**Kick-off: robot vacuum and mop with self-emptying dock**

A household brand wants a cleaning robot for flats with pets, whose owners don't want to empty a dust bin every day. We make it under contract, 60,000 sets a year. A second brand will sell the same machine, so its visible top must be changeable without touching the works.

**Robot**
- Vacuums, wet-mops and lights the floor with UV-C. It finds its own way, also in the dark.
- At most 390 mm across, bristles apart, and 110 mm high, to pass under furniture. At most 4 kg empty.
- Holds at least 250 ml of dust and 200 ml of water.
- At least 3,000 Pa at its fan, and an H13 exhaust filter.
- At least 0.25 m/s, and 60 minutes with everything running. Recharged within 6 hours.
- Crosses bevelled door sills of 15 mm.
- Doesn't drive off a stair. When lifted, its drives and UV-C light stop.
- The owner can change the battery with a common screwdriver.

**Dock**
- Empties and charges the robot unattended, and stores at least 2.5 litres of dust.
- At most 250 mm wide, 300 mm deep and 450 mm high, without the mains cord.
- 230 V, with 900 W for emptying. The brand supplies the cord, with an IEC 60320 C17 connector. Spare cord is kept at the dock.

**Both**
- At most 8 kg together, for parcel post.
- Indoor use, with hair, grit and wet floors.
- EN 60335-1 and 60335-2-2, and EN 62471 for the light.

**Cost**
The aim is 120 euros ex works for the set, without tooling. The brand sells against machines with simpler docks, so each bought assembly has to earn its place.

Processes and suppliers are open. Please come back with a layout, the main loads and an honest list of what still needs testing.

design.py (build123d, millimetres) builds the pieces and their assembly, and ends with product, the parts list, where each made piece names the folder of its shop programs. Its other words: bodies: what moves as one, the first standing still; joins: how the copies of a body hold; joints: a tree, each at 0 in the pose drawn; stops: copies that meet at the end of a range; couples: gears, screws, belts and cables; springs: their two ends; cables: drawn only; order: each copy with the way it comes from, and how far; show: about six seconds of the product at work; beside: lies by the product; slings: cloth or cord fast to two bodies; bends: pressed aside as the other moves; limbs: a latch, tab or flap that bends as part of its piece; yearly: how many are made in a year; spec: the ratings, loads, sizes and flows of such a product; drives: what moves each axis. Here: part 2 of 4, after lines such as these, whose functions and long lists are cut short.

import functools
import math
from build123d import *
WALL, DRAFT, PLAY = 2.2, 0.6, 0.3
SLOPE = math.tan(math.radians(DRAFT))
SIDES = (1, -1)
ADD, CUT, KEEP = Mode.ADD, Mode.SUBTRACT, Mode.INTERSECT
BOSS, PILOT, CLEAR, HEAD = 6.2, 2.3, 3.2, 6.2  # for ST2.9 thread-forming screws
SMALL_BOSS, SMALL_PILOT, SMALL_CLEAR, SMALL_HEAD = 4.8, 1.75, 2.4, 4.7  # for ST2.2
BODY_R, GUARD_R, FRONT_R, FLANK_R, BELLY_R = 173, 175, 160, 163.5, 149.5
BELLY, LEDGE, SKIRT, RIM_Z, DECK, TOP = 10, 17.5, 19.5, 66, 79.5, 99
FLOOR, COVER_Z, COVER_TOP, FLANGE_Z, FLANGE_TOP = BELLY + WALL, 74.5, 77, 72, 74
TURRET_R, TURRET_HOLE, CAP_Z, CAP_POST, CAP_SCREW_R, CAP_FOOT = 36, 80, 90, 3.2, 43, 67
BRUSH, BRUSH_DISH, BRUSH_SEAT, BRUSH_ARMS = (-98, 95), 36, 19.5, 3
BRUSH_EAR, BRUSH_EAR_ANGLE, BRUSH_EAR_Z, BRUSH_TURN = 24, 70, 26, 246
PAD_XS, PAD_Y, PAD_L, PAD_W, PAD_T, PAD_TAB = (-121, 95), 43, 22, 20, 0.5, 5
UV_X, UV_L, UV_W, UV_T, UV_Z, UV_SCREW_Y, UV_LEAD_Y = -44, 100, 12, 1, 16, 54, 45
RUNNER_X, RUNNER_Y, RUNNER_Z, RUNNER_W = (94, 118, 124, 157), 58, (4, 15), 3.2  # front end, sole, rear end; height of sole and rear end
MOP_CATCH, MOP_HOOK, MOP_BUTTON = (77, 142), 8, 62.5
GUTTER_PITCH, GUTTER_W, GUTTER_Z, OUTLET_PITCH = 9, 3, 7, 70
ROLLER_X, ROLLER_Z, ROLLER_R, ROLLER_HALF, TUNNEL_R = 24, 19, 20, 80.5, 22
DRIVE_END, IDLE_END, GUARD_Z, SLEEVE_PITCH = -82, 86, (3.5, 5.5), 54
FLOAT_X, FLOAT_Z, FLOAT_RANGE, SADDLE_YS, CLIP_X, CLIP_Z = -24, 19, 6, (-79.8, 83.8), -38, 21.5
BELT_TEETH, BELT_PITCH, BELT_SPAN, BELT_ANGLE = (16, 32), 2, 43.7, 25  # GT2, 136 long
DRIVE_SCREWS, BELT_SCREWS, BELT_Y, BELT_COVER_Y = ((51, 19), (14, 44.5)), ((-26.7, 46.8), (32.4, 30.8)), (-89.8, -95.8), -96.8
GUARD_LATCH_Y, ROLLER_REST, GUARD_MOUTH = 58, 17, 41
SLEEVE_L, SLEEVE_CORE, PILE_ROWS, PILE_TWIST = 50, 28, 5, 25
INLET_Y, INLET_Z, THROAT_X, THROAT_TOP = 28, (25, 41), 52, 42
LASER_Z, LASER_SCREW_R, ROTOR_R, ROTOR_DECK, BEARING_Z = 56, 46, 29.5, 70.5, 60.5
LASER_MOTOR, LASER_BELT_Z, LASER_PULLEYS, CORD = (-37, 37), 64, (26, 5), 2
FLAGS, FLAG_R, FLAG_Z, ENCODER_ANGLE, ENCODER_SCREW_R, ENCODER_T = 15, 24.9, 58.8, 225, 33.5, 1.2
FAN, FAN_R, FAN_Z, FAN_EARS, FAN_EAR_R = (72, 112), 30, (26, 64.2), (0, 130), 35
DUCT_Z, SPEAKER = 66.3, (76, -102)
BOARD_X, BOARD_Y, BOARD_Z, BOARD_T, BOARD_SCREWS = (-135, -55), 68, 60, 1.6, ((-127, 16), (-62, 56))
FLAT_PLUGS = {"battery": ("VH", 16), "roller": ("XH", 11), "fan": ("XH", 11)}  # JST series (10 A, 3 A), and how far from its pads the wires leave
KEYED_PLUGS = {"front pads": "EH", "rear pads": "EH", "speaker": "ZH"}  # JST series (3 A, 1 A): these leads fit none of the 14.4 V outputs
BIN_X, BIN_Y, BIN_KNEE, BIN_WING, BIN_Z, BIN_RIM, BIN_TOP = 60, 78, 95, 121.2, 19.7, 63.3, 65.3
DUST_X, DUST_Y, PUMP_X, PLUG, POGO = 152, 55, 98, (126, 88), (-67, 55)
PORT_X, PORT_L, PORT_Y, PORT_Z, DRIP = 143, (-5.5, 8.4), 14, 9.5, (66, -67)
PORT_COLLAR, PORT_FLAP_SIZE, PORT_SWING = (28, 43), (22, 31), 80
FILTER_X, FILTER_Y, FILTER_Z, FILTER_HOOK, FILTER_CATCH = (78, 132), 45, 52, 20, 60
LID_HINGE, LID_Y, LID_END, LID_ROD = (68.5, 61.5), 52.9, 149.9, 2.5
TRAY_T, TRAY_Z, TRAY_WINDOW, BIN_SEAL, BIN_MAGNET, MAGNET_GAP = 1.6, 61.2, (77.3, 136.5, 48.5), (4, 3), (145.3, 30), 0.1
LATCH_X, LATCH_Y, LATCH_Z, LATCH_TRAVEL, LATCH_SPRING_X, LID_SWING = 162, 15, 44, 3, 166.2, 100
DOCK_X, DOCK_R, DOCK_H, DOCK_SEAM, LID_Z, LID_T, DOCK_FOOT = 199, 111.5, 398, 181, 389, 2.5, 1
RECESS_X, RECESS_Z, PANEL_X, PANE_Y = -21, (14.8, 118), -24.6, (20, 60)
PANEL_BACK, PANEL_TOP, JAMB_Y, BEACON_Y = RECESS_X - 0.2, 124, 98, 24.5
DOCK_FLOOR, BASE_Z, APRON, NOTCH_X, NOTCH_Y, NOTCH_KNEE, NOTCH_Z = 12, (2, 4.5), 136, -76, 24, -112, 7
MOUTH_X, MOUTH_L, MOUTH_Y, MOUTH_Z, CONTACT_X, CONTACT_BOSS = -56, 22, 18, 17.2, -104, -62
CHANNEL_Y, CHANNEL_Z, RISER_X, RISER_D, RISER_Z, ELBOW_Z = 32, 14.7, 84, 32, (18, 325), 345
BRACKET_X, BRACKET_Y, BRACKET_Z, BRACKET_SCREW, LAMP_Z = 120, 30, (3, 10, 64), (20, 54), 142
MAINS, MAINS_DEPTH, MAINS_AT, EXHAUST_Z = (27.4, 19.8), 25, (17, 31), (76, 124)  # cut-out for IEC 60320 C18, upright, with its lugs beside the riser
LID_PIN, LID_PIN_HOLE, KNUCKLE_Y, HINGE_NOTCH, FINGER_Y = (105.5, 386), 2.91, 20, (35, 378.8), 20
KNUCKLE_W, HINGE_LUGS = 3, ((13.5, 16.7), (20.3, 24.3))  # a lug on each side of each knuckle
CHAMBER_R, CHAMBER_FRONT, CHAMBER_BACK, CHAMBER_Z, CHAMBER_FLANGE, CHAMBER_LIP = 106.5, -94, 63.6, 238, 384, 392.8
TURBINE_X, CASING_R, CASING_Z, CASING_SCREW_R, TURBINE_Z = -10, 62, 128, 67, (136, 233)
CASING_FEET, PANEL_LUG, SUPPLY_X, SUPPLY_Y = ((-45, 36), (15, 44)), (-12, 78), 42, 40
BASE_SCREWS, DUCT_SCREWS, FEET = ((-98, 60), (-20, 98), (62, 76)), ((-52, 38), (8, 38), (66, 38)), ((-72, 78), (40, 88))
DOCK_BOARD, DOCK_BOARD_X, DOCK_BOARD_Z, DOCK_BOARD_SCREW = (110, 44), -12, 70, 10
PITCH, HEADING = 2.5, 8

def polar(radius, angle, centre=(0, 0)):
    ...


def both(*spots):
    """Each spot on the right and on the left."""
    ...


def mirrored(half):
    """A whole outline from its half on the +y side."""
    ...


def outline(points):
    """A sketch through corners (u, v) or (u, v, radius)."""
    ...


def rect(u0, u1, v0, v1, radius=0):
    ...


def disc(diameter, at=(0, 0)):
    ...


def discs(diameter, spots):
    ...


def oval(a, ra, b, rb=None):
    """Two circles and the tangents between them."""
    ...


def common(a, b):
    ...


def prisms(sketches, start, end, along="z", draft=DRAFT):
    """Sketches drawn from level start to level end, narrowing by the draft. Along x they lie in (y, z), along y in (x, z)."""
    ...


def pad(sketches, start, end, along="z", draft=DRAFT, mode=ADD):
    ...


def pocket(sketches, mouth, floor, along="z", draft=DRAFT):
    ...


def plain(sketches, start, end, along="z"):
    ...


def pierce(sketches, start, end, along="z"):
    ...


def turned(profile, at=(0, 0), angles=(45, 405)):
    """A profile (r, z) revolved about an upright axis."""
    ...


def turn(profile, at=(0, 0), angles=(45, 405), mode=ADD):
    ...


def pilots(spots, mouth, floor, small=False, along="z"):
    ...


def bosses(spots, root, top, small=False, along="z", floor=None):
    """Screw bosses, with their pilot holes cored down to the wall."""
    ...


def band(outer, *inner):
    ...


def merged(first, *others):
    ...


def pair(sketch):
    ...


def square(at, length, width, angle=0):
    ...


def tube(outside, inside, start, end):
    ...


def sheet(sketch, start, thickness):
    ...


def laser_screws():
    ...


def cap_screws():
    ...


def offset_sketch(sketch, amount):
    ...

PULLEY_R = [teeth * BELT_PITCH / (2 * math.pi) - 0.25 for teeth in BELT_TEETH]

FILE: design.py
def make_roller_pulley():
    """About z, with the robot's y as height."""
    radius, teeth, (y0, y1) = PULLEY_R[1], BELT_TEETH[1], BELT_Y
    with BuildPart() as part:  # GT2
        turn([(2.1, y1 - 0.6), (4, y1 - 0.6), (4.1, y0 - 1), (7.3, y0 - 1), (7.4, y1 - 0.4), (radius, y1 - 0.4), (radius, y0 + 0.2), (11.2, y0 + 0.2), (11.2, y0 + 1.2), (5, y0 + 1.2),
              (5, DRIVE_END - 6), (4.045, DRIVE_END - 6), (4.045, DRIVE_END - 1), (3.9, DRIVE_END + 0.5), (0, DRIVE_END + 0.5), (0, DRIVE_END - 1), (1.95, DRIVE_END - 1)])
        pierce(discs(1.2, [polar(radius - 0.15, 360 * k / teeth) for k in range(teeth)]), y1 - 0.4, y0 + 0.2)
        pad(square((0, 0), 5.4, 5.4), DRIVE_END + 0.5, -ROLLER_HALF + 3.5)
        chamfer(part.faces().sort_by(Axis.Z)[-1].edges(), 0.4)
        pocket(disc(2.2), -ROLLER_HALF + 3.5, DRIVE_END + 0.7)
    return part.part


def make_motor_pulley():
    """Pressed onto the motor's knurled shaft."""
    radius, teeth, (z0, z1) = PULLEY_R[0], BELT_TEETH[0], (DRIVE_END - y for y in BELT_Y)
    with BuildPart() as part:  # GT2
        turn([(2.3, 4.8), (4, 4.8), (4, z0 - 1.2), (6.5, z0 - 1.2), (6.5, z0 - 0.2), (radius, z0 - 0.2), (radius, z1 + 0.4), (1.97, z1 + 0.4), (1.97, 5.2)])
        pierce(discs(1.2, [polar(radius - 0.15, 360 * k / teeth) for k in range(teeth)]), z0 - 0.2, z1 + 0.4)
    return part.part


def make_roller_tube():
    return tube(25, 22, -ROLLER_HALF + 1.5, ROLLER_HALF - 1.5)


def roller_plug(socket):
    with BuildPart() as part:
        turn([(0, 0), (17, 0), (17, 1.5), (10.97, 1.5), (10.85, 10), (9.2, 10), (9, 2), (5.2, 2), (5.1, 10), (0, 10)])
        if socket:
            pocket(square((0, 0), 5.7, 5.7), 0, 8)
        else:
            pierce(disc(3.95), 0, 8.5)
    return part.part


def make_drive_plug():
    return roller_plug(True)


def make_idle_plug():
    return roller_plug(False)


def make_bearing_cap():
    with BuildPart() as part:
        plain(disc(18), 0, 1.3)
        pad(square((0, 0), 12, 12), 1.3, 7.3)
        pocket(discs(2, both((3.8, 3.8), (-3.8, 3.8))), 7.3, 1.5)
        pocket(disc(4.3), 0, 5.8)  # blind: it keeps the pin in
    return part.part


def guard_windows():
    return [square((ROLLER_X + s * (TUNNEL_R + 1.9), y), 3.4, 10) for s in SIDES for _, y in both((0, GUARD_LATCH_Y))]


def make_roller_guard():
    (z0, z1), reach = GUARD_Z, TUNNEL_R + 3.6
    with BuildPart() as part:
        plain(rect(ROLLER_X - reach - 2, ROLLER_X + reach + 2, DRIVE_END - 2, IDLE_END + 2, 3), z0, z1)
        chamfer(part.faces().sort_by(Axis.Z)[0].edges(), 1)
        pierce([square((ROLLER_X, k * SLEEVE_PITCH), GUARD_MOUTH, SLEEVE_PITCH - 3) for k in (-1, 0, 1)] + guard_windows(), z0, z1)  # 4.5 clear of the pile on each side
        pierce([square((ROLLER_X, s * (ROLLER_HALF - 0.8)), 23, 2.4) for s in SIDES], z0, z1)
        hook = [(reach, z1), (reach + 1.8, z1), (reach + 1.3, ROLLER_Z + 3), (reach + 0.3, ROLLER_Z + 3), (reach - 1.1, ROLLER_Z + 1), (reach - 1.1, ROLLER_Z + 0.7), (reach - 0.2, ROLLER_Z - 0.2)]
        for _, y in both((0, GUARD_LATCH_Y)):
            width = prisms(square((ROLLER_X, y), 70, 10), z1, ROLLER_Z + 3, draft=0.8)[0]
            add([latch & width for latch in prisms([outline([(ROLLER_X + s * u, z) for u, z in hook]) for s in SIDES], y - 5, y + 5, "y", 0)])  # latches: their 45 degree backs let go at a pull of 25 N on one side
        pad(rect(ROLLER_X - 5, ROLLER_X + 5, ROLLER_HALF + 1.8, IDLE_END - 0.5), z1, ROLLER_Z - 6.1)  # carries the bearing cap
        ends = [square((ROLLER_X + s * 18.6, y), 6.2, 2) for s in SIDES for y in (DRIVE_END + PLAY + 1, IDLE_END - PLAY - 1)]
        pad(ends, z1, z1 + 3.5, draft=6)  # stop on the drive case and the end wall
    return part.part


def make_guard_lip():
    return sheet(square((0, 0), 4, 2 * ROLLER_HALF), 0, 3)


def make_throat():
    """A bellows: its nose wedges in the bin's inlet, and its fold follows the floating housing."""
    spout, nose = (INLET_Y + 4, ROLLER_Z, THROAT_TOP), lambda t: (INLET_Y - t, INLET_Z[0] + t, INLET_Z[1] - t)
    fold = (INLET_Y + 6, ROLLER_Z - 1, THROAT_TOP + 5)
    stations = ((THROAT_X - 3.5, 0, spout), (THROAT_X + 0.6, -0.4, spout), (THROAT_X + 3, -0.4, fold), (THROAT_X + 3.6, 0.6, fold), (BIN_X - 1.2, 0.7, nose(1)), (BIN_X + 1.2, 0, nose(1)), (BIN_X + 2.1, 0, nose(1.7)))
    rows = lambda t: [Plane.YZ.offset(x + lean * t) * rect(-y - t, y + t, z0 - t, z1 + t) for x, lean, (y, z0, z1) in stations]
    with BuildPart() as part:
        loft(rows(1.2), ruled=True)
        loft(rows(0), ruled=True, mode=CUT)
    return part.part


def make_pivot_clip():
    with BuildPart() as part:
        plain(merged(disc(7), rect(0, FLOAT_X - CLIP_X + 5, -1.8, 1.8)), 0, 2.2)
        pierce(disc(CLEAR), 0, 2.2)
    return part.part


# ---- Laser and air way

BASE_WINDOW, ROTOR_WINDOW, BEARING_HOOKS = (12.1, 13.6), (17.2, 18.7), (60, 180, 300)


def round_bearing(r0, r1, width=5):
    return [square(polar((r0 + r1) / 2, a), r1 - r0, width, a) for a in BEARING_HOOKS]


def bearing_hooks(profile):
    """Three hooks that snap over a ring of the laser's bearing; the profile (r, z) starts at the root."""
    hook = prisms(outline(profile), -3, 3, "y", 0)[0] & prisms(rect(0, 30, -2.5, 2.5), profile[0][1], profile[-1][1])[0]
    return [Rot(0, 0, a) * hook for a in BEARING_HOOKS]


def make_laser_base():
    posts, top = cap_screws(), BEARING_Z + 7
    with BuildPart() as part:
        plain(merged(disc(2 * LASER_SCREW_R + 9), disc(28, LASER_MOTOR)), LASER_Z, LASER_Z + 2)
        turn([(0, LASER_Z + 2), (14, LASER_Z + 2), (14, BEARING_Z), (12.54, BEARING_Z), (12.54, BEARING_Z + 2.8), (12.3, top), (0, top)])
        pocket(disc(21.2), top, LASER_Z + 2)
        pocket(round_bearing(10, 15, 8), top, LASER_Z + 2)
        pierce(round_bearing(*BASE_WINDOW), LASER_Z, LASER_Z + 2)
        add(bearing_hooks([(10.9, LASER_Z + 2), (12.1, LASER_Z + 2), (12.2, top + 0.1), (12.9, top + 0.1), (12.9, top + 0.5), (12, top + 1.8), (11.1, top + 1.8)]))
        pad(discs(7.5, posts), LASER_Z + 2, CAP_FOOT)
        pocket(discs(SMALL_HEAD, posts), LASER_Z, CAP_FOOT - 2)
        pierce(discs(SMALL_CLEAR, posts), CAP_FOOT - 2, CAP_FOOT)
        holes = discs(CLEAR, laser_screws()) + discs(2.2, laser_motor_screws())
        pierce([*holes, disc(6.4, LASER_MOTOR), disc(6), square(polar(FLAG_R, ENCODER_ANGLE), 7.8, 5.4, ENCODER_ANGLE)], LASER_Z, LASER_Z + 2)
        pad(disc(SMALL_BOSS, encoder := polar(ENCODER_SCREW_R, ENCODER_ANGLE)), LASER_Z + 2, LASER_Z + 7.2)
        pilots([encoder], LASER_Z, LASER_Z + 6, True)
    return part.part


def laser_motor_screws():
    return [polar(8, a, LASER_MOTOR) for a in (45, 225)]


def make_laser_rotor():
    r, z, under = LASER_PULLEYS[0], LASER_BELT_Z, ROTOR_DECK - 2
    with BuildPart() as part:
        turn([(13.6, under), (17, under), (17.2, BEARING_Z + 7), (18.46, BEARING_Z + 7), (18.46, BEARING_Z + 4.2), (18.7, BEARING_Z + 0.5), (20.4, BEARING_Z + 0.5), (20.6, under), (23.2, under), (23.4, z - 2.5), (r + 0.4, z - 2.5),
              (r + 0.4, z - 1.2), (r - CORD / 2, z - 0.6), (r - CORD / 2, z + 0.6), (r + 0.4, z + 1.2), (r + 0.4, under), (ROTOR_R + 0.1, under), (ROTOR_R, ROTOR_DECK), (ROTOR_R - 1.68, ROTOR_DECK),
              (ROTOR_R - 1.78, ROTOR_DECK + 2.5), (ROTOR_R - 3.2, ROTOR_DECK + 2.5), (ROTOR_R - 3.3, ROTOR_DECK), (13.6, ROTOR_DECK)])
        pocket(round_bearing(16, 21.5, 8), BEARING_Z, under)
        pierce(round_bearing(*ROTOR_WINDOW), under, ROTOR_DECK)
        add(bearing_hooks([(20, under), (18.7, under), (18.6, BEARING_Z - 0.1), (17.9, BEARING_Z - 0.1), (17.9, BEARING_Z - 0.5), (18.8, BEARING_Z - 1.8), (19.8, BEARING_Z - 1.8)]))
        bosses(both((-12, 12)), ROTOR_DECK, ROTOR_DECK + 5, True, floor=ROTOR_DECK - 0.8)
        pad([square(polar(FLAG_R, a := 360 * k / FLAGS), 1.5, 5.2 if k else 2.6, a) for k in range(FLAGS)], z - 2.5, FLAG_Z, draft=1)  # the encoder's flags; the narrow one marks zero
    return part.part


LENSES, LENS_Z = ((-11, 8), (13, 5)), 84  # across, diameter


def lens_holes():
    return [disc(d + 0.6, (y, LENS_Z)) for y, d in LENSES]


def rotor_room():
    return prisms(disc(2 * ROTOR_R - 3.25), ROTOR_DECK, CAP_Z + 1.2)[0]


def make_rotor_hood():
    with BuildPart() as part:
        pad(disc(2 * ROTOR_R), ROTOR_DECK, CAP_Z + 3)
        fillet(part.faces().sort_by(Axis.Z)[-1].edges(), 1.5)
        add(rotor_room(), mode=CUT)
        pierce(lens_holes(), 0, 40, "x")
    return part.part


def duct_outline(inset=0.0):
    corners = [(FILTER_X[0] - 4, -48), (FILTER_X[1] + 4, -48), (FILTER_X[1] + 4, 45), (92, 140), (FAN[0] - 20, 140), (FAN[0] - 20, 95), (FILTER_X[0] - 4, 45)]
    return common(offset_sketch(outline(corners), -inset) if inset else outline(corners), disc(301.6 - 2 * inset))


def filter_window(grow=0.0):
    return rect(FILTER_X[0] + 4 - grow, FILTER_X[1] - 4 + grow, 4 - FILTER_Y - grow, FILTER_Y - 4 + grow, 2)


def make_fan_duct():
    with BuildPart() as part:
        pad(duct_outline(), COVER_Z, DUCT_Z)
        pocket(duct_outline(1.8), COVER_Z, DUCT_Z + 1.8)
        pierce([filter_window(), disc(27, FAN)], DUCT_Z, DUCT_Z + 1.8)
    return part.part


def make_duct_gasket():
    return sheet(band(filter_window(6), filter_window()), 0, 1.5)


def make_fan_gasket():
    return sheet(band(disc(35), disc(27)), 0, 3)


def main_board_outline():
    (x0, x1), y = BOARD_X, BOARD_Y
    return mirrored([(x0, y - 14), (x0 + 14, y), (x1, y)])


def plug_series(plug):
    return FLAT_PLUGS[plug][0] if plug in FLAT_PLUGS else KEYED_PLUGS.get(plug, "PH")


def make_main_board():
    return sheet(band(outline(main_board_outline()), *discs(CLEAR, both(*BOARD_SCREWS))), 0, BOARD_T)


def make_uv_board():
    return sheet(band(square((0, 0), UV_W, 2 * UV_SCREW_Y + 8), *discs(SMALL_CLEAR, both((0, UV_SCREW_Y)))), 0, UV_T)


# ---- Bin with tank

def bin_outline(inset=0.0):
    knee, y = BIN_KNEE + 0.56 * inset, BIN_Y - inset
    plan = outline(mirrored([(BIN_X + inset, y, 3 - inset), (knee, y), (knee + 36.8, y + 60), (200, y + 60)]))
    return common(plan, disc(2 * (BODY_R - inset)) if inset else common(disc(2 * BODY_R), rect(0, 200, -BIN_WING, BIN_WING)))


def bin_body():
    return prisms(bin_outline(), BIN_RIM, BIN_Z)[0]


def bin_front_holes():
    return [rect(-INLET_Y, INLET_Y, *INLET_Z, 0.5), square(POGO, 12, 5)]


def make_bin():
    floor, room, (length, width), t = BIN_Z + 2, bin_outline(2), PORT_COLLAR, 2.4
    tank = band(room, rect(50, DUST_X + t, -DUST_Y - t, DUST_Y + t), rect(LATCH_X - 2, 180, -LATCH_Y - 2, LATCH_Y + 2), rect(50, PUMP_X + 1.8, -100, -50))
    cells = [rect(BIN_X + 2, DUST_X, -DUST_Y, DUST_Y, 2), common(room, rect(50, PUMP_X, -100, -DUST_Y - t)), common(room, rect(LATCH_X - PLAY, 180, -LATCH_Y - PLAY, LATCH_Y + PLAY))]
    with BuildPart() as part:
        add(bin_body())
        pocket([tank, *cells], BIN_RIM, floor)
        pad(disc(3.8, (LATCH_SPRING_X, 0)), floor, LATCH_Z + 6)
        pocket(rect(165, 180, -LATCH_Y + 2, LATCH_Y - 2), BIN_RIM, LATCH_Z - LATCH_TRAVEL)
        pierce(bin_front_holes(), BIN_X - 1, BIN_X + 2.9, "x")
        pad(band(square((PORT_X, 0), length, width), square((PORT_X, 0), length - 5, width - 6)), BIN_Z, PORT_Z)  # collar that meets the dock's seal
        pierce(outline([(edge := PORT_X + length / 2, PORT_Z + 1.6), (edge - 1.6, PORT_Z), (edge, PORT_Z)]), -30, 30, "y")  # rides up onto that seal
        pierce([rect(PORT_X + PORT_L[0], PORT_X + PORT_L[1], -PORT_Y, PORT_Y), disc(3.1, DRIP)], BIN_Z, floor)
        pocket(square((PUMP_X + 1, -70), 6, 3.2), BIN_RIM, BIN_RIM - 3.6)  # way of the pump's hose, potted with silicone
    return part.part


def tray_window(grow=0.0):
    x0, x1, y = TRAY_WINDOW
    return rect(x0 - grow, x1 + grow, -y - grow, y + grow, 1 + grow / 2)


def rod_holes():
    return [prisms(disc(LID_ROD + 0.1, LID_HINGE), s * LID_Y, s * 150, "y", 0)[0] for s in SIDES]


def make_tank_cover():
    """Its tray hangs in the dust chamber: it carries the lid's seal, and closes the chamber under the hinge."""
    (hinge_x, hinge_z), swing, y, end = LID_HINGE, math.radians(LID_SWING - 90), LID_Y + PLAY, LID_END + PLAY
    r = BIN_TOP - hinge_z
    stop, trough, magnets = hinge_x - r * (1 / math.cos(swing) + math.tan(swing)), hinge_z - r - 0.4, both(BIN_MAGNET)
    with BuildPart() as part:
        plain(bin_outline(), BIN_RIM, BIN_TOP)
        pad(tray := rect(BIN_X + 2.2, end + TRAY_T, -y - TRAY_T, y + TRAY_T, 2), BIN_RIM, TRAY_Z - TRAY_T)
        pad(common(tray, rect(0, hinge_x + r + 0.4 + TRAY_T, -100, 100)), BIN_RIM, trough - TRAY_T)
        pad(discs(9.2, magnets), TRAY_Z - TRAY_T, TRAY_Z - 4.2)
        pocket(opening := rect(stop, end, -y, y, 0.5), BIN_TOP, TRAY_Z)
        pocket(common(opening, rect(0, hinge_x + r + 0.4, -100, 100)), BIN_TOP, trough)
        pierce(tray_window(), TRAY_Z - TRAY_T, TRAY_Z)
        pierce(discs(6.1, magnets), TRAY_Z - 3, TRAY_Z)
        add(rod_holes(), mode=CUT)
        pierce([disc(14, PLUG), rect(165, 170.5, -6.4, 6.4)], BIN_RIM, BIN_TOP)
        pierce(oval(PLUG, 10, (PLUG[0] + 8, PLUG[1] - 12), 5), BIN_TOP - 0.9, BIN_TOP)
        pierce(outline([(BIN_X, BIN_TOP - 1), (BIN_X + 2.4, BIN_TOP), (BIN_X, BIN_TOP)]), -100, 100, "y")  # leads in under the duct's gasket
    return part.part


def make_bin_seal():
    return sheet(band(tray_window(BIN_SEAL[0]), tray_window()), 0, BIN_SEAL[1])  # squeezed to 2.1


def make_fill_plug():
    with BuildPart() as part:
        plain(oval((0, 0), 9.7, (8, -12), 4.7), -0.9, 0.2)
        turn([(0, -0.9), (7.15, -0.9), (7.15, -2.2), (7.5, -2.8), (6.6, -5), (5.2, -5), (5.4, -1.2), (0, -1.2)])
        pierce(disc(1.3), -2, 1)  # vents the tank
    return part.part


def filter_skirt(inset=0.0):
    return rect(FILTER_X[0] + inset, FILTER_X[1] - inset, inset - FILTER_Y, FILTER_Y - inset, 3 - inset)


def filter_panes():
    return [square((sum(FILTER_X) / 2, k * 28), 46, 25) for k in (-1, 0, 1)]


def lid_outline():
    return outline(mirrored([(LID_HINGE[0], LID_Y), (LID_END, LID_Y, 1)]))


def lid_hollows(side):
    """The hole for the hinge's rod, and the notch for a hook of the filter frame."""
    notch = rect(sum(FILTER_X) / 2 - FILTER_HOOK / 2 - 0.5, sum(FILTER_X) / 2 + FILTER_HOOK / 2 + 0.5, FILTER_CATCH, FILTER_CATCH + 2.6)
    return prisms(disc(LID_ROD + 0.2, LID_HINGE), side * (LID_Y - 2), side * 90, "y", 0) + prisms(notch, side * (FILTER_Y - 0.9), side * 90, "y", 0)


def make_bin_lid():
    (x, z), half, magnets = LID_HINGE, LID_Y, both(BIN_MAGNET)
    r = BIN_TOP - z
    with BuildPart() as part:
        plain(lid_outline(), BIN_RIM, BIN_TOP)
        plain(common(band(disc(2 * r, LID_HINGE), disc(LID_ROD + 0.2, LID_HINGE)), rect(x - r, x, z, BIN_TOP)), -half, half, "y")
        for s in SIDES:
            plain(merged(disc(2 * r, LID_HINGE), rect(x, x + r, z, BIN_TOP)), s * (half - 2), s * half, "y")
            add(lid_hollows(s)[0], mode=CUT)
        pad(band(filter_skirt(), filter_skirt(1.7)), BIN_RIM, FILTER_Z)
        add([lid_hollows(s)[1] for s in SIDES], mode=CUT)
        pierce([*filter_panes(), disc(16, (LID_END + 2, 0))], BIN_RIM, BIN_TOP)  # and a notch for a fingernail
        plain(discs(9, magnets), BIN_RIM, TRAY_Z + MAGNET_GAP)
        pierce(discs(6.1, magnets), TRAY_Z, TRAY_Z + MAGNET_GAP + 3)  # two pairs of magnets pull about 12 N, against 2 N from the seal
    return part.part


def frame_windows():
    return pair(square((sum(FILTER_X) / 2, FILTER_Y - 0.6), FILTER_HOOK, 1.6))


def make_filter_frame():
    x, z = sum(FILTER_X) / 2, FILTER_CATCH + 0.1
    hook = [(0.2, FILTER_Z), (1.6, FILTER_Z), (1.4, z + 2), (0.4, z + 2), (-0.7, z + 0.5), (-0.7, z), (0.1, z)]
    with BuildPart() as part:
        pad(filter_skirt(-1.7), FILTER_Z - 1.6, FILTER_Z + 3, draft=1)
        pierce([filter_skirt(-0.1), square((x, 0), FILTER_HOOK + 4, 100)], FILTER_Z, FILTER_Z + 3)
        pierce(filter_panes() + frame_windows(), FILTER_Z - 1.6, FILTER_Z)
        width = prisms(square((x, 0), FILTER_HOOK, 100), FILTER_Z, z + 2, draft=0.8)[0]
        add([arm & width for arm in prisms([outline([(s * (FILTER_Y + v), z) for v, z in hook]) for s in SIDES], x - FILTER_HOOK, x + FILTER_HOOK, "x", 0)])
    return part.part


def make_filter_foam():
    return sheet(filter_skirt(1.9), 0, 3)  # squeezed to 2, it holds the H13 filter against the lid


def make_inlet_flap():
    return sheet(square((0, 0), INLET_Z[1] - INLET_Z[0] + 8, 2 * INLET_Y + 4), 0, 0.5)


def make_port_flap():
    return sheet(square((0, 0), *PORT_FLAP_SIZE), 0, 1.5)

def make_bin_latch():
    arc = lambda radius, x, y: common(disc(2 * radius), rect(x, 180, -y, y))
    with BuildPart() as part:
        pad(merged(arc(170.4, LATCH_X + 0.2, LATCH_Y - 0.2), arc(171.8, 168, LATCH_Y - 2.6)), LATCH_Z, BIN_RIM)
        plain(arc(BODY_R + 0.3, 171, LATCH_Y - 2.6), LATCH_Z, LATCH_Z + 2.4)  # finger ledge
        pocket(rect(LATCH_SPRING_X - 2.9, LATCH_SPRING_X + 2.9, -12, 12), LATCH_Z, BIN_RIM - 2)
        plain(outline([(165.6, BIN_RIM), (170.2, BIN_RIM), (170.15, RIM_Z + 2), (169.2, RIM_Z + 2), (165.7, BIN_TOP)]), -6, 6, "y")  # catches behind the rear rim
    return part.part


def mop_outline(inset=0.0):
    plan = common(disc(2 * (171 - inset)), rect(56 + inset, 200, -200, 200))
    return band(plan, rect(157 - inset, 200, -24 - inset, 24 + inset))


def mop_slit():
    """Frees a length of the wall as a leaf spring, with the piece of floor that carries the hook: the button on it pushes the hook back."""
    (x, y), inside = MOP_CATCH, disc(337.6)
    round_hook = band(merged(common(rect(x - 10.5, x + 10, y - 3.7, 170), inside), rect(x - 10.5, x - 9, y, 160)), rect(x - 9, x + 8.4, y - 2, 170))
    return merged(round_hook, common(band(inside, disc(334.2)), rect(x + 9, x + 24, 100, 160)))


def gutter(grow=0.0):
    """Leads the pump's drip to the middle, and forks twice into four equal ways to the cloth."""
    (x, y), half, step, wide = DRIP, GUTTER_W / 2 + grow, GUTTER_PITCH, OUTLET_PITCH
    run = lambda x0, x1, y0, y1: rect(x0 - half, x1 + half, y0 - half, y1 + half)
    forks = [r for k in SIDES for r in (run(x + step, x + 2 * step, k * wide, k * wide), run(x + 2 * step, x + 2 * step, (k - 0.5) * wide, (k + 0.5) * wide))]
    return merged(square(DRIP, 8 + 2 * grow, 10 + 2 * grow), run(x, x, y, 0), run(x, x + step, 0, 0), run(x + step, x + step, -wide, wide), *forks)


def make_mop_plate():
    with BuildPart() as part:
        pad(mop_outline(), LEDGE - 0.3, 2)
        pocket(mop_outline(2), LEDGE - 0.3, 4)
        pierce(outline([(50, 4), (57, 4), (68, LEDGE), (50, LEDGE)]), -200, 200, "y")
        pocket(rect(50, 70, -146, 146), LEDGE, 7)
        pad(gutter(1.3), 4, GUTTER_Z)
        pocket(gutter(), GUTTER_Z, 4)
        pierce([square(p, 16, 7) for p in both((sum(RUNNER_X[1:3]) / 2, RUNNER_Y))] + discs(2, [(DRIP[0] + 2 * GUTTER_PITCH, k * OUTLET_PITCH) for k in (-1.5, -0.5, 0.5, 1.5)]), 2, 4)
        pocket(square((PORT_X + 4, 0), 40, 44), LEDGE, 8)
        x, y = MOP_CATCH
        pierce(pair(mop_slit()), 2, LEDGE)
        for s in SIDES:  # hooks that latch in the chassis
            plain(outline([(s * (y + v), z) for v, z in ((-0.2, 4), (2, 4), (2.2, SKIRT + 0.1), (3.3, SKIRT + 0.1), (3.3, SKIRT + 0.6), (1.6, SKIRT + 3), (0.6, SKIRT + 3))]), x - MOP_HOOK / 2, x + MOP_HOOK / 2, "x")
        pierce(mop_windows(), 2, 4)
    return part.part


def mop_windows():
    return [square(p, MOP_HOOK, 3) for p in both((MOP_CATCH[0], MOP_CATCH[1] + 3.5))]


def make_mop_button():
    with BuildPart() as part:
        pad(square((0, 0), 13, 11), 0, 1.8)
        pierce([square((k * 3, 0), 0.8, 12) for k in (-1, 0, 1)], 1.4, 1.8)
    return part.part


def make_mop_cloth():
    return sheet(mop_outline(1), 0, 2)


# ---- Dock

def cone(low, high):
    """A slanted cone between two circles (x, radius, z)."""
    return Solid.make_loft([(Pos(x, 0, z) * disc(2 * r)).outer_wire() for x, r, z in (low, high)], ruled=True)


def notch_outline(grow=0.0):
    """Its flared mouth steers the bin's collar to within 2.6 of the middle."""
    return outline(mirrored([(-APRON - 4, NOTCH_Y + 12.5 + 1.1 * grow), (NOTCH_KNEE + 0.2 * grow, NOTCH_Y + 0.5 + grow), (NOTCH_X + grow, NOTCH_Y + grow, 3 + grow)]))


def over_notch_floor(depth=0.0):
    profile = [(-APRON - 5, 1.2), (NOTCH_KNEE, NOTCH_Z - 0.3), (NOTCH_X + 10, NOTCH_Z + 0.2), (NOTCH_X + 10, 30), (-APRON - 5, 30)]
    return prisms(outline([(x, z - depth) for x, z in profile]), -50, 50, "y", 0)[0]


def parting_seams(z0, z1):
    """A fine ridge up each side, where the mould's jaws meet."""
    return prisms(pair(outline([(-0.9, DOCK_R - 0.2), (0.9, DOCK_R - 0.2), (0, DOCK_R + 0.2)])), z0, z1, draft=0)


@functools.cache
def lower_skin():
    (z0, z1), far = RECESS_Z, -150
    fall = (RECESS_X - far) * SLOPE
    recess = lambda r: outline([(far, z0 - fall), (RECESS_X, z0, r), (RECESS_X, z1, r), (far, z1 + fall)])
    with BuildPart() as part:
        turn([(0, DOCK_FOOT), (DOCK_R, DOCK_FOOT), (DOCK_R, DOCK_SEAM - 0.4), (DOCK_R - 0.4, DOCK_SEAM), (109.95, DOCK_SEAM), (109.9, DOCK_SEAM + 3), (0, DOCK_SEAM + 3)], angles=(90, 450))
        add(cone((109 - APRON, 109, DOCK_FOOT), (-17, 108.5, z0)))
        pierce(recess(5), -120, 120, "y")
        pierce(recess(0), -106, 106, "y")
        seat = outline([(-100, 0), (RECESS_X, 0), *((x, MOUTH_Z + (x - MOUTH_X) * math.tan(math.radians(PITCH))) for x in (RECESS_X, -100))])  # slopes as the robot stands
        add(prisms(rect(MOUTH_X - 18, RECESS_X + 5, -40, 40), z0 - 2, MOUTH_Z + 2, draft=20)[0] & prisms(rect(-35, 35, 0, 30), RECESS_X, -100, "x")[0] & prisms(seat, -50, 50, "y", 0)[0])
        add(prisms(notch_outline(), 0, 25, draft=0)[0] & over_notch_floor(), mode=CUT)  # the caster runs up it when the robot comes nose first
        add(parting_seams(z0, DOCK_SEAM - 4))
    return part.part


@functools.cache
def lower_room():
    room = prisms(disc(2 * 108.9), DOCK_SEAM + 3, RECESS_Z[0] - 0.5, draft=0.52)[0]
    front = prisms(rect(-150, RECESS_X - 0.5, -150, 150), 0, RECESS_Z[1] - 0.5, draft=0) + prisms(rect(-150, PANEL_X - 0.2, -150, 150), 0, RECESS_Z[1] + 3, draft=0)
    jambs = prisms(pair(rect(-30, RECESS_X + 3.2, JAMB_Y, 120)), RECESS_Z[0] - 2, RECESS_Z[1] - 0.5)  # the recess wall slides down between them and the ceiling's edge
    return room.cut(*front, *jambs)


def channel(grow=0.0):
    return outline(mirrored([(MOUTH_X - 13 - grow, CHANNEL_Y + grow, 5 + grow), (74 + grow / 2, CHANNEL_Y + grow), (RISER_X + 17 + grow, 13 + grow / 2)]))


def rear_holes():
    vents = [oval((y, EXHAUST_Z[0]), 1.7, (y, EXHAUST_Z[1])) for y in range(-24, 25, 6)]  # 15 cm2 for the fan's 25 l/s
    return [*vents, square(MAINS_AT, MAINS[1] + 2, MAINS[0] + 2)]


def contact_screws():
    return both((CONTACT_BOSS, PAD_Y))


def make_dock_lower_shell():
    floor, ceiling, riser, (front, rear) = RECESS_Z[0] - 0.5, RECESS_Z[1] + 3, (RISER_X, 0), CASING_FEET
    under = prisms(disc(218), DOCK_FOOT, DOCK_FLOOR)[0] + cone((109 - APRON, 106.5, DOCK_FOOT), (-19, 106, DOCK_FLOOR))
    bracket = [(s * BRACKET_SCREW[0], BRACKET_SCREW[1]) for s in SIDES]
    with BuildPart() as part:
        add(lower_skin())
        pad(discs(BOSS + 0.4, bracket), 108, BRACKET_X - 4.5, "x")
        add(lower_room(), mode=CUT)
        add(under - (prisms(notch_outline(2.4), DOCK_FLOOR, DOCK_FOOT - 3)[0] & over_notch_floor(2.4)), mode=CUT)

        # Underside: the dust channel, and bosses for base, duct cover and contacts
        pad(band(channel(2), channel()), DOCK_FLOOR, BASE_Z[1] + 1)
        pad(common(channel(1.4), rect(RECESS_X - 2, 120, -50, 50)), floor, CHANNEL_Z + 2.3)
        pad(disc(RISER_D + 4.6, riser), floor, RISER_Z[0] + 12)
        pocket(channel(-1), DOCK_FLOOR, CHANNEL_Z)  # 62 x 10, as much as the riser's bore
        pocket(square((MOUTH_X, 0), MOUTH_L, 2 * MOUTH_Y), DOCK_FLOOR, MOUTH_Z + 2)
        bosses(both(*BASE_SCREWS, *DUCT_SCREWS), DOCK_FLOOR, BASE_Z[1], True, floor=DOCK_FLOOR)
        bosses(contact_screws(), DOCK_FLOOR, CONTACT_Z + CONTACT_T, True, floor=DOCK_FLOOR + 0.7)
        pierce([square(p, 24, 9) for p in both((CONTACT_X, PAD_Y))], DOCK_FLOOR, RECESS_Z[0])

        # Inside: socket of the riser, feet of the motor casing, bosses for recess wall and supply
        pocket(disc(RISER_D + 0.4, riser), RISER_Z[0] + 12, RISER_Z[0])
        pocket(disc(RISER_D - 3, riser), RISER_Z[0], CHANNEL_Z)
        bosses(both(front), ceiling - 0.5, CASING_Z, floor=ceiling + 0.2)
        pad(discs(11.4, both(rear)), floor, CASING_Z)
        pocket(discs(7.4, both(rear)), DOCK_FLOOR, CASING_Z - 10)
        pilots(both(rear), CASING_Z, CASING_Z - 10)
        bosses(both(PANEL_LUG, (SUPPLY_X, SUPPLY_Y)), floor, PANEL_LUG_Z, floor=floor)
        pierce(discs(7, both((0, 58))), DOCK_FLOOR, floor)  # leads of the contacts
        pilots(bracket, BRACKET_X - 4.5, 104, along="x")
        pierce(rear_holes(), 102, 115, "x")
        pierce(disc(3.1, (0, LAMP_Z)), -115, -105, "x")
    return part.part


CONTACT_Z, CONTACT_T, CONTACT_W, CONTACT_PEAK, CONTACT_R, PANEL_LUG_Z = 7.7, 0.5, 8, 19.3, 2, 22
CONTACT_SLOPES, CONTACT_TIP = (0, 3, 45, -30, -75), (14.3, 10.4)  # degrees of its five runs; heights at which the last two end
CONTACT_FREE = 4.5  # degrees that its root is bent further than it sits


def contact_line():
    """Corners of the contact's underside: screwed end, root, foot of the rise, crest, shoulder, tip."""
    _, arm, rise, fall, leg = (math.radians(a) for a in CONTACT_SLOPES)
    peak, (shoulder, tip), root = CONTACT_PEAK - CONTACT_T + CONTACT_R * (math.cos((rise + fall) / 2) / math.cos((rise - fall) / 2) - 1), CONTACT_TIP, CONTACT_BOSS - 4
    run = ((root - CONTACT_X) * math.tan(rise) - peak + CONTACT_Z) / (math.tan(rise) - math.tan(arm))
    x = CONTACT_X + (peak - shoulder) / math.tan(fall)
    return [(CONTACT_BOSS + 5, CONTACT_Z), (root, CONTACT_Z), (root - run, CONTACT_Z + run * math.tan(arm)), (CONTACT_X, peak), (x, shoulder), (x + (shoulder - tip) / math.tan(leg), tip)]


def make_dock_contact():
    """Drawn as the docked robot presses it. Free, its crest stands at 22.2, 3.4 above the pad's face: it presses with 1.4 N."""
    t, r, lower, upper = CONTACT_T, CONTACT_R, [], []
    for corner, before, after in zip(contact_line(), (CONTACT_SLOPES[0], *CONTACT_SLOPES), (*CONTACT_SLOPES, CONTACT_SLOPES[-1])):
        under, over = (0, 0) if before == after else (r + t, r) if after > before else (r, r + t)
        lower.append((*corner, under))
        upper.append((*polar(t / math.cos(math.radians(after - before) / 2), 90 - (before + after) / 2, corner), over))
    with BuildPart() as part:
        plain(outline([*lower, *reversed(upper)]), -CONTACT_W / 2, CONTACT_W / 2, "y")
        pierce(disc(SMALL_CLEAR, (CONTACT_BOSS, 0)), 0, 20)
    return part.part


def make_mouth_seal():
    return sheet(band(rect(-15.5, 15.5, -25, 25, 3), square((0, 0), MOUTH_L, 2 * MOUTH_Y)), 0, 5)


def duct_cover_outline(grow=0.0):
    y = DUCT_SCREWS[0][1] + 3.5 + grow
    return rect(NOTCH_X + 2.8 - grow, 120, -y, y)


def make_dock_base():
    """One on each side of the duct cover; the left one is turned over."""
    with BuildPart() as part:
        plain(common(merged(disc(217.2), disc(211.2, (111.5 - APRON, 0))), rect(-150, 150, NOTCH_Y + 3.1, 150)), *BASE_Z)
        pierce([duct_cover_outline(PLAY), notch_outline(2.7), *discs(SMALL_CLEAR, BASE_SCREWS)], *BASE_Z)
    return part.part


def make_duct_cover():
    return sheet(band(common(duct_cover_outline(), disc(217.2)), *discs(SMALL_CLEAR, both(*DUCT_SCREWS))), BASE_Z[0], BASE_Z[1] - BASE_Z[0])


def make_channel_gasket():
    return sheet(band(channel(3.2), channel(-1.2)), 0, 1.5)


def pane_outline(grow=0.0):
    return square((0, 0), PANE_Y[1] - PANE_Y[0] + 2 * grow, RECESS_Z[1] - RECESS_Z[0] - 6 + 2 * grow)


PANE_PLACES = [(s * sum(PANE_Y) / 2, sum(RECESS_Z) / 2 + 3.5) for s in SIDES]


def lug_holes():
    return prisms(discs(CLEAR, both(PANEL_LUG)), PANEL_LUG_Z + 3, -30, draft=0)


def make_recess_wall():
    """It lies against the shell's jambs on both sides and behind the ceiling's edge; a flange carries its top from jamb to jamb."""
    back = PANEL_BACK
    face = band(rect(-105.6, 105.6, RECESS_Z[0] + 0.1, PANEL_TOP, 4), rect(-35.3, 35.3, 0, MOUTH_Z + 1.8))
    flange = outline(mirrored([(back - 1, JAMB_Y + 3), (back + 4, JAMB_Y - 1), (back + 5, PANEL_LUG[1] - 6), (back + 14, PANEL_LUG[1] - 22)]))
    with BuildPart() as part:
        pad(face, back, PANEL_X, "x")
        pad(outline(mirrored([(back + 1, 105.7), (PANEL_X - 0.1, 105.7, 3)])), 0, 130, draft=0, mode=KEEP)
        pierce([Pos(*p) * pane_outline(0.15) for p in PANE_PLACES], PANEL_X, PANEL_X + 1.9, "x")
        pierce([Pos(*p) * pane_outline(-3) for p in PANE_PLACES], PANEL_X, back, "x")
        add(prisms(rect(-110, 110, PANEL_TOP - 4.5, PANEL_TOP - 2), back, back + 20, "x")[0] & prisms(flange, 0, 130, draft=0)[0])
        bosses([(s * DOCK_BOARD_SCREW, DOCK_BOARD_Z) for s in SIDES], back, DOCK_BOARD_X - BOARD_T, along="x", floor=back)
        pad([rect(y - 5, y + 5, PANEL_LUG_Z - 0.1, PANEL_LUG_Z + 2.1) for _, y in both(PANEL_LUG)], back, PANEL_LUG[0] + 4.5, "x")  # lugs
        add(lug_holes(), mode=CUT)
    return part.part


def make_beacon_pane():
    return sheet(pane_outline(), 0, 1.3)


def make_dock_board():
    return sheet(band(square((0, 0), *DOCK_BOARD), *discs(CLEAR, [(s * DOCK_BOARD_SCREW, 0) for s in SIDES])), 0, BOARD_T)


def bracket_outline(inset=0.0):
    (_, z0, z1), y = BRACKET_Z, BRACKET_Y - inset
    return outline([(-y, z0 - 5 * inset), (y, z0 - 5 * inset), (y, z1 - inset, 13 - inset), (-y, z1 - inset, 13 - inset)])


def make_cord_bracket():
    screws = [(s * BRACKET_SCREW[0], BRACKET_SCREW[1]) for s in SIDES]
    with BuildPart() as part:
        pad(bracket_outline(), 104, BRACKET_X, "x")
        fillet(part.faces().sort_by(Axis.X)[-1].edges().filter_by(lambda e: e.center().Z > BRACKET_Z[1] + 1), 1.5)
        pocket(bracket_outline(2), 104, BRACKET_X - WALL, "x")
        plain(rect(-BRACKET_Y + 2.6, BRACKET_Y - 2.6, BRACKET_Z[0], BRACKET_Z[1] + 4, 3), BRACKET_X - WALL, BRACKET_X, "x")  # lip that keeps the wound cord
        pierce(disc(2 * DOCK_R + 0.2), 0, 100)
        pad(discs(9.4, screws), BRACKET_X - WALL, BRACKET_X - 4.5, "x")
        pierce(discs(HEAD, screws), BRACKET_X, BRACKET_X - 2.6, "x")
        pierce([*discs(CLEAR, screws), square(MAINS_AT, MAINS[1] + 0.2, MAINS[0] + 0.2)], BRACKET_X, BRACKET_X - 4.5, "x")
    return part.part


UPPER_WAIST = 320


def make_dock_upper_shell():
    with BuildPart() as part:
        turn([(DOCK_R, DOCK_SEAM + 0.4), (DOCK_R - 0.4, DOCK_SEAM), (110.55, DOCK_SEAM), (110.5, DOCK_SEAM + 3.2), (108.9, DOCK_SEAM + 3.2), (107.6, UPPER_WAIST), (108.3, CHAMBER_FLANGE),
              (109.9, CHAMBER_FLANGE), (110, LID_Z), (DOCK_R, LID_Z)], angles=(90, 450))
        pocket(rect(90, 120, -HINGE_NOTCH[0], HINGE_NOTCH[0]), LID_Z, HINGE_NOTCH[1])
        plain(pair(common(band(disc(221), disc(216.8)), rect(90, 120, HINGE_NOTCH[0] + 0.1, HINGE_NOTCH[0] + 1.7))), CHAMBER_FLANGE, CHAMBER_FLANGE + 2)  # key it to the chamber's flange
        pierce(rect(-120, -100, -FINGER_Y, FINGER_Y), LID_Z, LID_Z - 2.5)
        add(parting_seams(DOCK_SEAM + 1, LID_Z))
    return part.part


def lid_body():
    return turned([(0, LID_Z + PLAY), (DOCK_R + 0.1, LID_Z + PLAY), (DOCK_R, DOCK_H, 1.2), (0, DOCK_H)])


def make_dock_lid():
    (x, z), under = LID_PIN, DOCK_H - LID_T
    with BuildPart() as part:
        add(lid_body())
        pocket(disc(2 * DOCK_R - 3.8), LID_Z + PLAY, under)
        pierce(rect(-120, -100, -FINGER_Y, FINGER_Y), LID_Z, LID_Z + 3.3)
        pad(common(band(disc(2 * DOCK_R - 3), disc(2 * DOCK_R - 7)), rect(-120, -100, -FINGER_Y, FINGER_Y)), under, LID_Z + 3.3)
        for s in SIDES:
            plain(common(oval(LID_PIN, 3.3, (x - 3.6, under), 6.8), rect(90, 120, 0, under)), s * (KNUCKLE_Y - KNUCKLE_W), s * KNUCKLE_Y, "y")
        pad(rect(x + 1.8, x + 3.3, -HINGE_LUGS[0][0] + PLAY, HINGE_LUGS[0][0] - PLAY), under, z)
        pad(common(rect(x + 3, 120, -KNUCKLE_Y + 1, KNUCKLE_Y - 1), disc(2 * DOCK_R - 3)), under, LID_Z + PLAY)
        pierce(disc(3.2, LID_PIN), -KNUCKLE_Y, KNUCKLE_Y, "y")
        field = common(chamber_outline(6.5), rect(-150, COLLAR_X - 0.2, -150, 150))
        ribs = [square((u, 0), 1.5, 300) for u in range(-75, 46, 30)] + [square((0, v), 300, 1.5) for v in range(-78, 79, 26)]
        pad([common(rib, field) for rib in ribs], under, under - LID_RIB)  # carry the fan's 20 kPa, and wedge the bag's collar against its seal
        pierce(outline([(COLLAR_X - 2.5, under - LID_RIB), (COLLAR_X, under - LID_RIB), (COLLAR_X, under - LID_RIB + 2.7)]), -30, 30, "y")
        pad(band(disc(9.6, LID_MAGNET), disc(6.1, LID_MAGNET)), under, under - 3)
        pad(band(disc(13, LID_CATCH), disc(10.1, LID_CATCH)), under, under - 3.8)
    return part.part


LID_MAGNET, LID_LEAD, LID_CATCH, LID_SEAL_T, LID_RIB = (82, 40), (71, 50), (-102, 0), 4, 11
CATCH_Z = DOCK_H - LID_T - 5  # face of the chamber's magnet: the pair pulls about 14 N across 1 mm, against 4 N from the seal


def chamber_outline(inset=0.0):
    return common(disc(2 * (CHAMBER_R - inset)), rect(CHAMBER_FRONT + inset, CHAMBER_BACK - inset, -150, 150))


def make_lid_seal():
    return sheet(band(chamber_outline(-1), chamber_outline(5.5)), 0, LID_SEAL_T)


def casing_screws():
    return [polar(CASING_SCREW_R, a, (TURBINE_X, 0)) for a in range(45, 360, 90)]


def chamber_room():
    return prisms(chamber_outline(2.6), CHAMBER_LIP, CHAMBER_Z + WALL)[0]


COLLAR_X, COLLAR_T, COLLAR_Y, COLLAR_TOP, BAG_TOP, ELBOW_END = 55.4, 3, 30, 389, 382, 60.6


def make_bag_chamber():
    floor, centre, deck, (x, z) = CHAMBER_Z + WALL, (TURBINE_X, 0), CHAMBER_FLANGE + 2, LID_PIN
    with BuildPart() as part:
        pad(chamber_outline(), CHAMBER_FLANGE, CHAMBER_Z)
        plain(band(disc(219.4), rect(x - 6, 120, -HINGE_NOTCH[0] - 2, HINGE_NOTCH[0] + 2)), CHAMBER_FLANGE, deck)
        pad(chamber_outline(), deck, CHAMBER_LIP)
        pad([square((CHAMBER_BACK + 3, y), 18, 3.8) for _, y in both((0, KNUCKLE_Y + 2.3), (0, 60))], CHAMBER_FLANGE, CHAMBER_Z + 4, draft=0.52)  # stiffen the flat wall against the vacuum
        web = prisms(outline([(CHAMBER_BACK, CHAMBER_FLANGE), (x, CHAMBER_FLANGE), (x, CHAMBER_FLANGE - 3), (CHAMBER_BACK, CHAMBER_FLANGE - 33)]), -30, 30, "y", 0)[0]
        add([rib & web for rib in prisms(pair(rect(CHAMBER_BACK + 6, x, KNUCKLE_Y + 0.45, KNUCKLE_Y + 4.15)), CHAMBER_FLANGE, CHAMBER_FLANGE - 33)])  # carry the hinge
        web = prisms(outline([(CHAMBER_BACK - 1, CHAMBER_FLANGE), (x, CHAMBER_FLANGE), (x, CHAMBER_FLANGE - 3), (CHAMBER_BACK - 1, CHAMBER_FLANGE - 18)]), -30, 30, "y", 0)[0]
        add([rib & web for rib in prisms(pair(rect(CHAMBER_BACK - 2, x, HINGE_LUGS[0][0] + 0.15, HINGE_LUGS[0][1] - 0.15)), CHAMBER_FLANGE, CHAMBER_FLANGE - 19)])  # shallower, over the elbow
        add(chamber_room(), mode=CUT)
        for s in SIDES:
            for y0, y1 in HINGE_LUGS:
                plain(merged(disc(6.2, LID_PIN), rect(x - 8, x, CHAMBER_FLANGE, deck)), s * y0, s * y1, "y")
        pierce(disc(LID_PIN_HOLE, LID_PIN), -30, 30, "y")
        pierce(disc(30.1, (0, ELBOW_Z)), CHAMBER_BACK - 5, CHAMBER_BACK + 1, "x")
        rail = [(COLLAR_X - 2.7, COLLAR_Y - 4), (COLLAR_X - 0.1, COLLAR_Y - 4), (COLLAR_X - 0.1, COLLAR_Y + 0.2), (COLLAR_X + 5.8, COLLAR_Y + 0.2), (COLLAR_X + 5.8, COLLAR_Y + 2.8), (COLLAR_X - 2.7, COLLAR_Y + 2.8)]
        pad(pair(outline(rail)), floor, floor + 62)
        pad(band(disc(104, centre), disc(100, centre)), floor, floor + 8)
        plain([square(polar(37, a, centre), 27, 1.4, a) for a in range(0, 360, 45)], floor, floor + 3)
        pad([common(square(polar(83, a := 67.5 + 45 * k, centre), 64, 1.6, a), chamber_outline(3.2)) for k in range(6)], floor, floor + 7)
        grille = [common(disc(46, centre), square((TURBINE_X + u, 0), 5, 60)) for u in range(-21, 22, 7)]
        pierce([*grille, *discs(CLEAR, casing_screws())], CHAMBER_Z, floor)
        plain(band(square(LID_MAGNET, 17, 8), square(LID_MAGNET, 13.91, 4.91)), deck, deck + 3)
        plain(disc(12, LID_CATCH), deck, CATCH_Z - 4)
        pad(disc(5.6, LID_CATCH), CHAMBER_FLANGE, CATCH_Z - 12.5)
        pilots([LID_CATCH], CATCH_Z - 4, CATCH_Z - 11, True)
        pierce(disc(9, LID_LEAD), CHAMBER_FLANGE, deck)  # the lid switch is threaded up through it on its lead
    return part.part


def make_bag_collar():
    with BuildPart() as part:
        plain(rect(-COLLAR_Y, COLLAR_Y, CHAMBER_Z + WALL, COLLAR_TOP, 4), COLLAR_X, COLLAR_X + COLLAR_T, "x")
        plain(disc(30, (0, ELBOW_Z)), COLLAR_X + COLLAR_T, COLLAR_X + COLLAR_T + 1.4, "x")  # the seal is stretched over it
        pocket([disc(27, (0, ELBOW_Z)), oval((-9, COLLAR_TOP - 9), 4.5, (9, COLLAR_TOP - 9))], ELBOW_END, COLLAR_X, "x")
    return part.part


def make_collar_seal():
    return sheet(band(disc(42), disc(29.4)), 0, 3)


def make_fan_filter():
    return sheet(disc(100), 0, 6)


def elbow_bores():
    x, (_, top) = RISER_X, RISER_Z
    upright = turned([(0, top - 12), (RISER_D / 2 + 0.2, top - 12), (RISER_D / 2 + 0.05, top + 1), (14.7, top + 1), (14.3, ELBOW_Z + 15.5, 10), (0, ELBOW_Z + 16.5)], (x, 0), (0, 360))
    return upright, prisms(disc(26, (0, ELBOW_Z)), ELBOW_END, x, "x")[0]


def make_elbow():
    x, (_, top) = RISER_X, RISER_Z
    with BuildPart() as part:
        turn([(0, top - 12), (18.2, top - 12), (18.2, top + 2), (16.7, top + 4), (16.3, ELBOW_Z + 17.5, 12), (0, ELBOW_Z + 18.6)], (x, 0), (0, 360))
        plain(disc(30, (0, ELBOW_Z)), ELBOW_END, x, "x")
        add(list(elbow_bores()), mode=CUT)
    return part.part


def make_riser():
    return tube(RISER_D, RISER_D - 3, 0, RISER_Z[1] - RISER_Z[0])


def casing_vents(centre):
    return [polar(49, a, centre) for a in range(-40, 41, 20)]


def make_motor_casing():
    centre, floor = (TURBINE_X, 0), CASING_Z + WALL
    with BuildPart() as part:
        pad(disc(2 * CASING_R + 1.2, centre), CHAMBER_Z, CASING_Z)
        plain([oval(p, 4, polar(CASING_R - 4, a, centre), 8) for p, a in zip(casing_screws(), range(45, 360, 90))], CHAMBER_Z - WALL, CHAMBER_Z)
        pad(discs(BOSS + 0.2, casing_screws()), CHAMBER_Z - WALL, CHAMBER_Z - 10)
        pocket(disc(2 * (CASING_R - WALL), centre), CHAMBER_Z, floor)
        pilots(casing_screws(), CHAMBER_Z, CHAMBER_Z - 8.6)
        pad(band(disc(46, centre), disc(42, centre)), floor, floor + 9)
        vents = discs(12, [polar(33, a, centre) for a in range(-90, 91, 30)] + casing_vents(centre))
        pierce([*vents, *discs(CLEAR, both(*CASING_FEET)), disc(8, polar(48, 90, centre))], CASING_Z, floor)
    return part.part


def make_upper_mount():
    top = TURBINE_Z[1]
    with BuildPart() as part:
        turn([(26, top), (54, top), (54, top - 11), (CASING_R - WALL - 0.3, top - 11), (CASING_R - WALL - 0.1, CHAMBER_Z - 1), (57, CHAMBER_Z + 0.7), (26, CHAMBER_Z + 0.7)])
    return part.part


def make_lower_mount():
    floor, seat = CASING_Z + WALL, TURBINE_Z[0]
    with BuildPart() as part:
        turn([(8, floor), (20.9, floor), (21.1, seat + 8), (14.65, seat + 8), (14.65, seat), (8, seat)])
    return part.part


def make_silencer():
    return sheet(band(disc(117.8), disc(46.4), *discs(10, casing_vents((0, 0))), *discs(8, [(x - TURBINE_X, y) for x, y in both(*CASING_FEET)] + [(0, 48)])), 0, 10)


# ---- Bought parts

def turned_part(profile):
    with BuildPart() as part:
        turn(profile)
    return part.part


@functools.cache
def screw(d, length):
    """Pan head with a cross recess: ST2.2 and ST2.9 thread-forming, M2 and M3."""
    head, high, point, tip = {2.2: (4.2, 1.83, 1.76, 0.4), 2.9: (5.5, 2.41, 2.32, 0.6), 2: (4, 1.6, 0.24, 1.5), 3: (5.6, 2.4, 0.36, 2.3)}[d]
    with BuildPart() as part:
        turn([(0, -length), (tip / 2, -length), (d / 2, point - length), (d / 2, 0), (head / 2, 0), (head / 2, 0.55 * high), (0.33 * head, high), (0, high)])
        pierce([square((0, 0), 0.5 * head, 0.12 * head, a) for a in (0, 90)], high, 0.45 * high)
    return part.part


def dowel(d, length):
    c = d / 10
    return turned_part([(0, 0), (d / 2 - c, 0), (d / 2, c), (d / 2, length - c), (d / 2 - c, length), (0, length)])


def can_motor(d, length, bush, shaft, screw_d, screw_at, plug=0.0):
    """A motor's case behind its front face at z = 0."""
    with BuildPart() as part:
        turn([(0, -length), (d / 2, -length, 0.8), (d / 2, 0, 0.5), (bush / 2, 0), (bush / 2, 1.5), (shaft / 2 + 0.05, 1.5), (shaft / 2 + 0.05, -length + 2), (0, -length + 2)])
        pierce(discs(screw_d, both((0, screw_at))), 0, -4)
        if plug:
            plain(disc(d - 4.4), -length, -length - plug)  # encoder under its cap
    return part.part


def motor_shaft(d, length, out):
    return turned_part([(0, 2.2 - length), (d / 2, 2.2 - length), (d / 2, out - 0.2), (d / 2 - 0.2, out), (0, out)])


def make_brush_motor():
    with BuildPart() as part:
        turn([(4.2, BRUSH_SEAT), (16, BRUSH_SEAT), (16, 32, 1), (12.2, 32), (12.2, 55, 1), (0, 55), (0, 28), (4.2, 28)])
        plain(oval((-BRUSH_EAR, 0), 3.8, (BRUSH_EAR, 0)).cut(disc(30)), BRUSH_EAR_Z, BRUSH_EAR_Z + 2)
        pierce(discs(CLEAR, [(s * BRUSH_EAR, 0) for s in SIDES]), BRUSH_EAR_Z, BRUSH_EAR_Z + 2)
    return part.part


def make_brush_shaft():
    with BuildPart() as part:
        plain(disc(8.2), 15.8, 27.8)
        plain(square((0, 0), 5.9, 5.9), 10.4, 15.8)
        pierce(disc(PILOT), 10.4, 20)
    return part.part


def make_fan_case():
    z0, z1 = FAN_Z
    with BuildPart() as part:
        plain(disc(2 * FAN_R), z1 - 20, z1)
        plain(disc(38), z0, z1 - 20)
        plain(rect(-17, 5, 0, FAN_R + 4), z1 - 20, z1)
        plain([oval(polar(FAN_EAR_R, a), 3.8, polar(15, a)) for a in FAN_EARS], z0, z0 + 2)
        pierce([disc(2 * FAN_R - 4), rect(-15, 3, 0, FAN_R + 5)], z1 - 18, z1 - 2)
        pierce(disc(27), z1 - 2, z1)
        pierce(disc(3.1), z0 + 4, z1 - 18)
        pierce(discs(CLEAR, [polar(FAN_EAR_R, a) for a in FAN_EARS]), z0, z0 + 2)
    return part.part


def impeller(radius, z0, z1, shaft, foot):
    with BuildPart() as part:
        plain(disc(2 * radius), z0, z0 + 1.2)
        plain([square(polar(0.68 * radius, a), 0.62 * radius, 1, a + 30) for a in range(0, 360, 40)], z0 + 1.2, z1)
        plain(disc(shaft), foot, z0 + 6)
    return part.part


def make_turbine():
    z0, z1 = TURBINE_Z
    with BuildPart() as part:
        turn([(0, z0), (15, z0), (15, z0 + 12), (32, z0 + 12), (36, z0 + 16), (36, z1 - 35), (54, z1 - 35), (54, z1 - 2), (52, z1), (20, z1), (20, z1 - 1), (51.4, z1 - 1), (52.5, z1 - 2.1), (52.5, z1 - 33), (4.05, z1 - 33), (4.05, z0 + 5), (0, z0 + 5)])
        pierce(discs(11, [polar(44.5, a) for a in range(0, 360, 45)]), z1 - 35, z1 - 33)
    return part.part


def make_roller_sleeve():
    """Rows of pile in a chevron: the 6 deep lanes between them carry crumbs up to the throat."""
    step, core = 360 / PILE_ROWS, SLEEVE_CORE / 2
    with BuildSketch() as section:
        with BuildLine():
            for a in (k * step for k in range(PILE_ROWS)):
                ThreePointArc(*(polar(ROLLER_R, a + f * step) for f in (-0.25, 0, 0.25)))
                Line(polar(ROLLER_R, a + 0.25 * step), polar(core, a + 0.25 * step))
                ThreePointArc(*(polar(core, a + f * step) for f in (0.25, 0.5, 0.75)))
                Line(polar(core, a + 0.75 * step), polar(ROLLER_R, a + 0.75 * step))
        make_face()
    with BuildPart() as part:
        add(Solid.extrude_linear_with_rotation(section.face(), (0, 0, 0), (0, 0, SLEEVE_L / 2), PILE_TWIST))
        mirror(about=Plane.XY)
        pierce(disc(25), -SLEEVE_L, SLEEVE_L)
    return part.part


def belt(a, ra, b, rb, thickness, start, end, along):
    with BuildPart() as part:
        plain(band(oval(a, ra + thickness, b, rb + thickness), oval(a, ra, b, rb)), start, end, along)
    return part.part


def make_laser_belt():
    path = oval((0, 0), LASER_PULLEYS[0], LASER_MOTOR, LASER_PULLEYS[1]).outer_wire()
    with BuildPart() as part:
        for edge in path.edges():
            sweep(Plane(edge @ 0, z_dir=edge % 0) * disc(CORD), edge)
    return part.part


def make_laser_pulley():
    r, z = LASER_PULLEYS[1], LASER_BELT_Z - LASER_Z
    return turned_part([(0.985, z - 2.5), (r + 0.4, z - 2.5), (r + 0.4, z - 1.2), (r - 1, z - 0.6), (r - 1, z + 0.6), (r + 0.4, z + 1.2), (r + 0.4, z + 2.5), (0.985, z + 2.5)])


def make_rangefinder():
    z = ROTOR_DECK + 5
    with BuildPart() as part:
        plain(rect(-16, 12, -18, 18, 3), z, z + 1.2)
        plain(rect(-4, 12, -17, 17), z + 1.2, LENS_Z + 5.5)
        plain([disc(d, (y, LENS_Z)) for y, d in LENSES], 12, 21, "x")
        plain(disc(18), BEARING_Z + 5.5, z)  # turning coil of the coupler
        pierce(discs(SMALL_CLEAR, both((-12, 12))), z, z + 1.2)
    return part.part
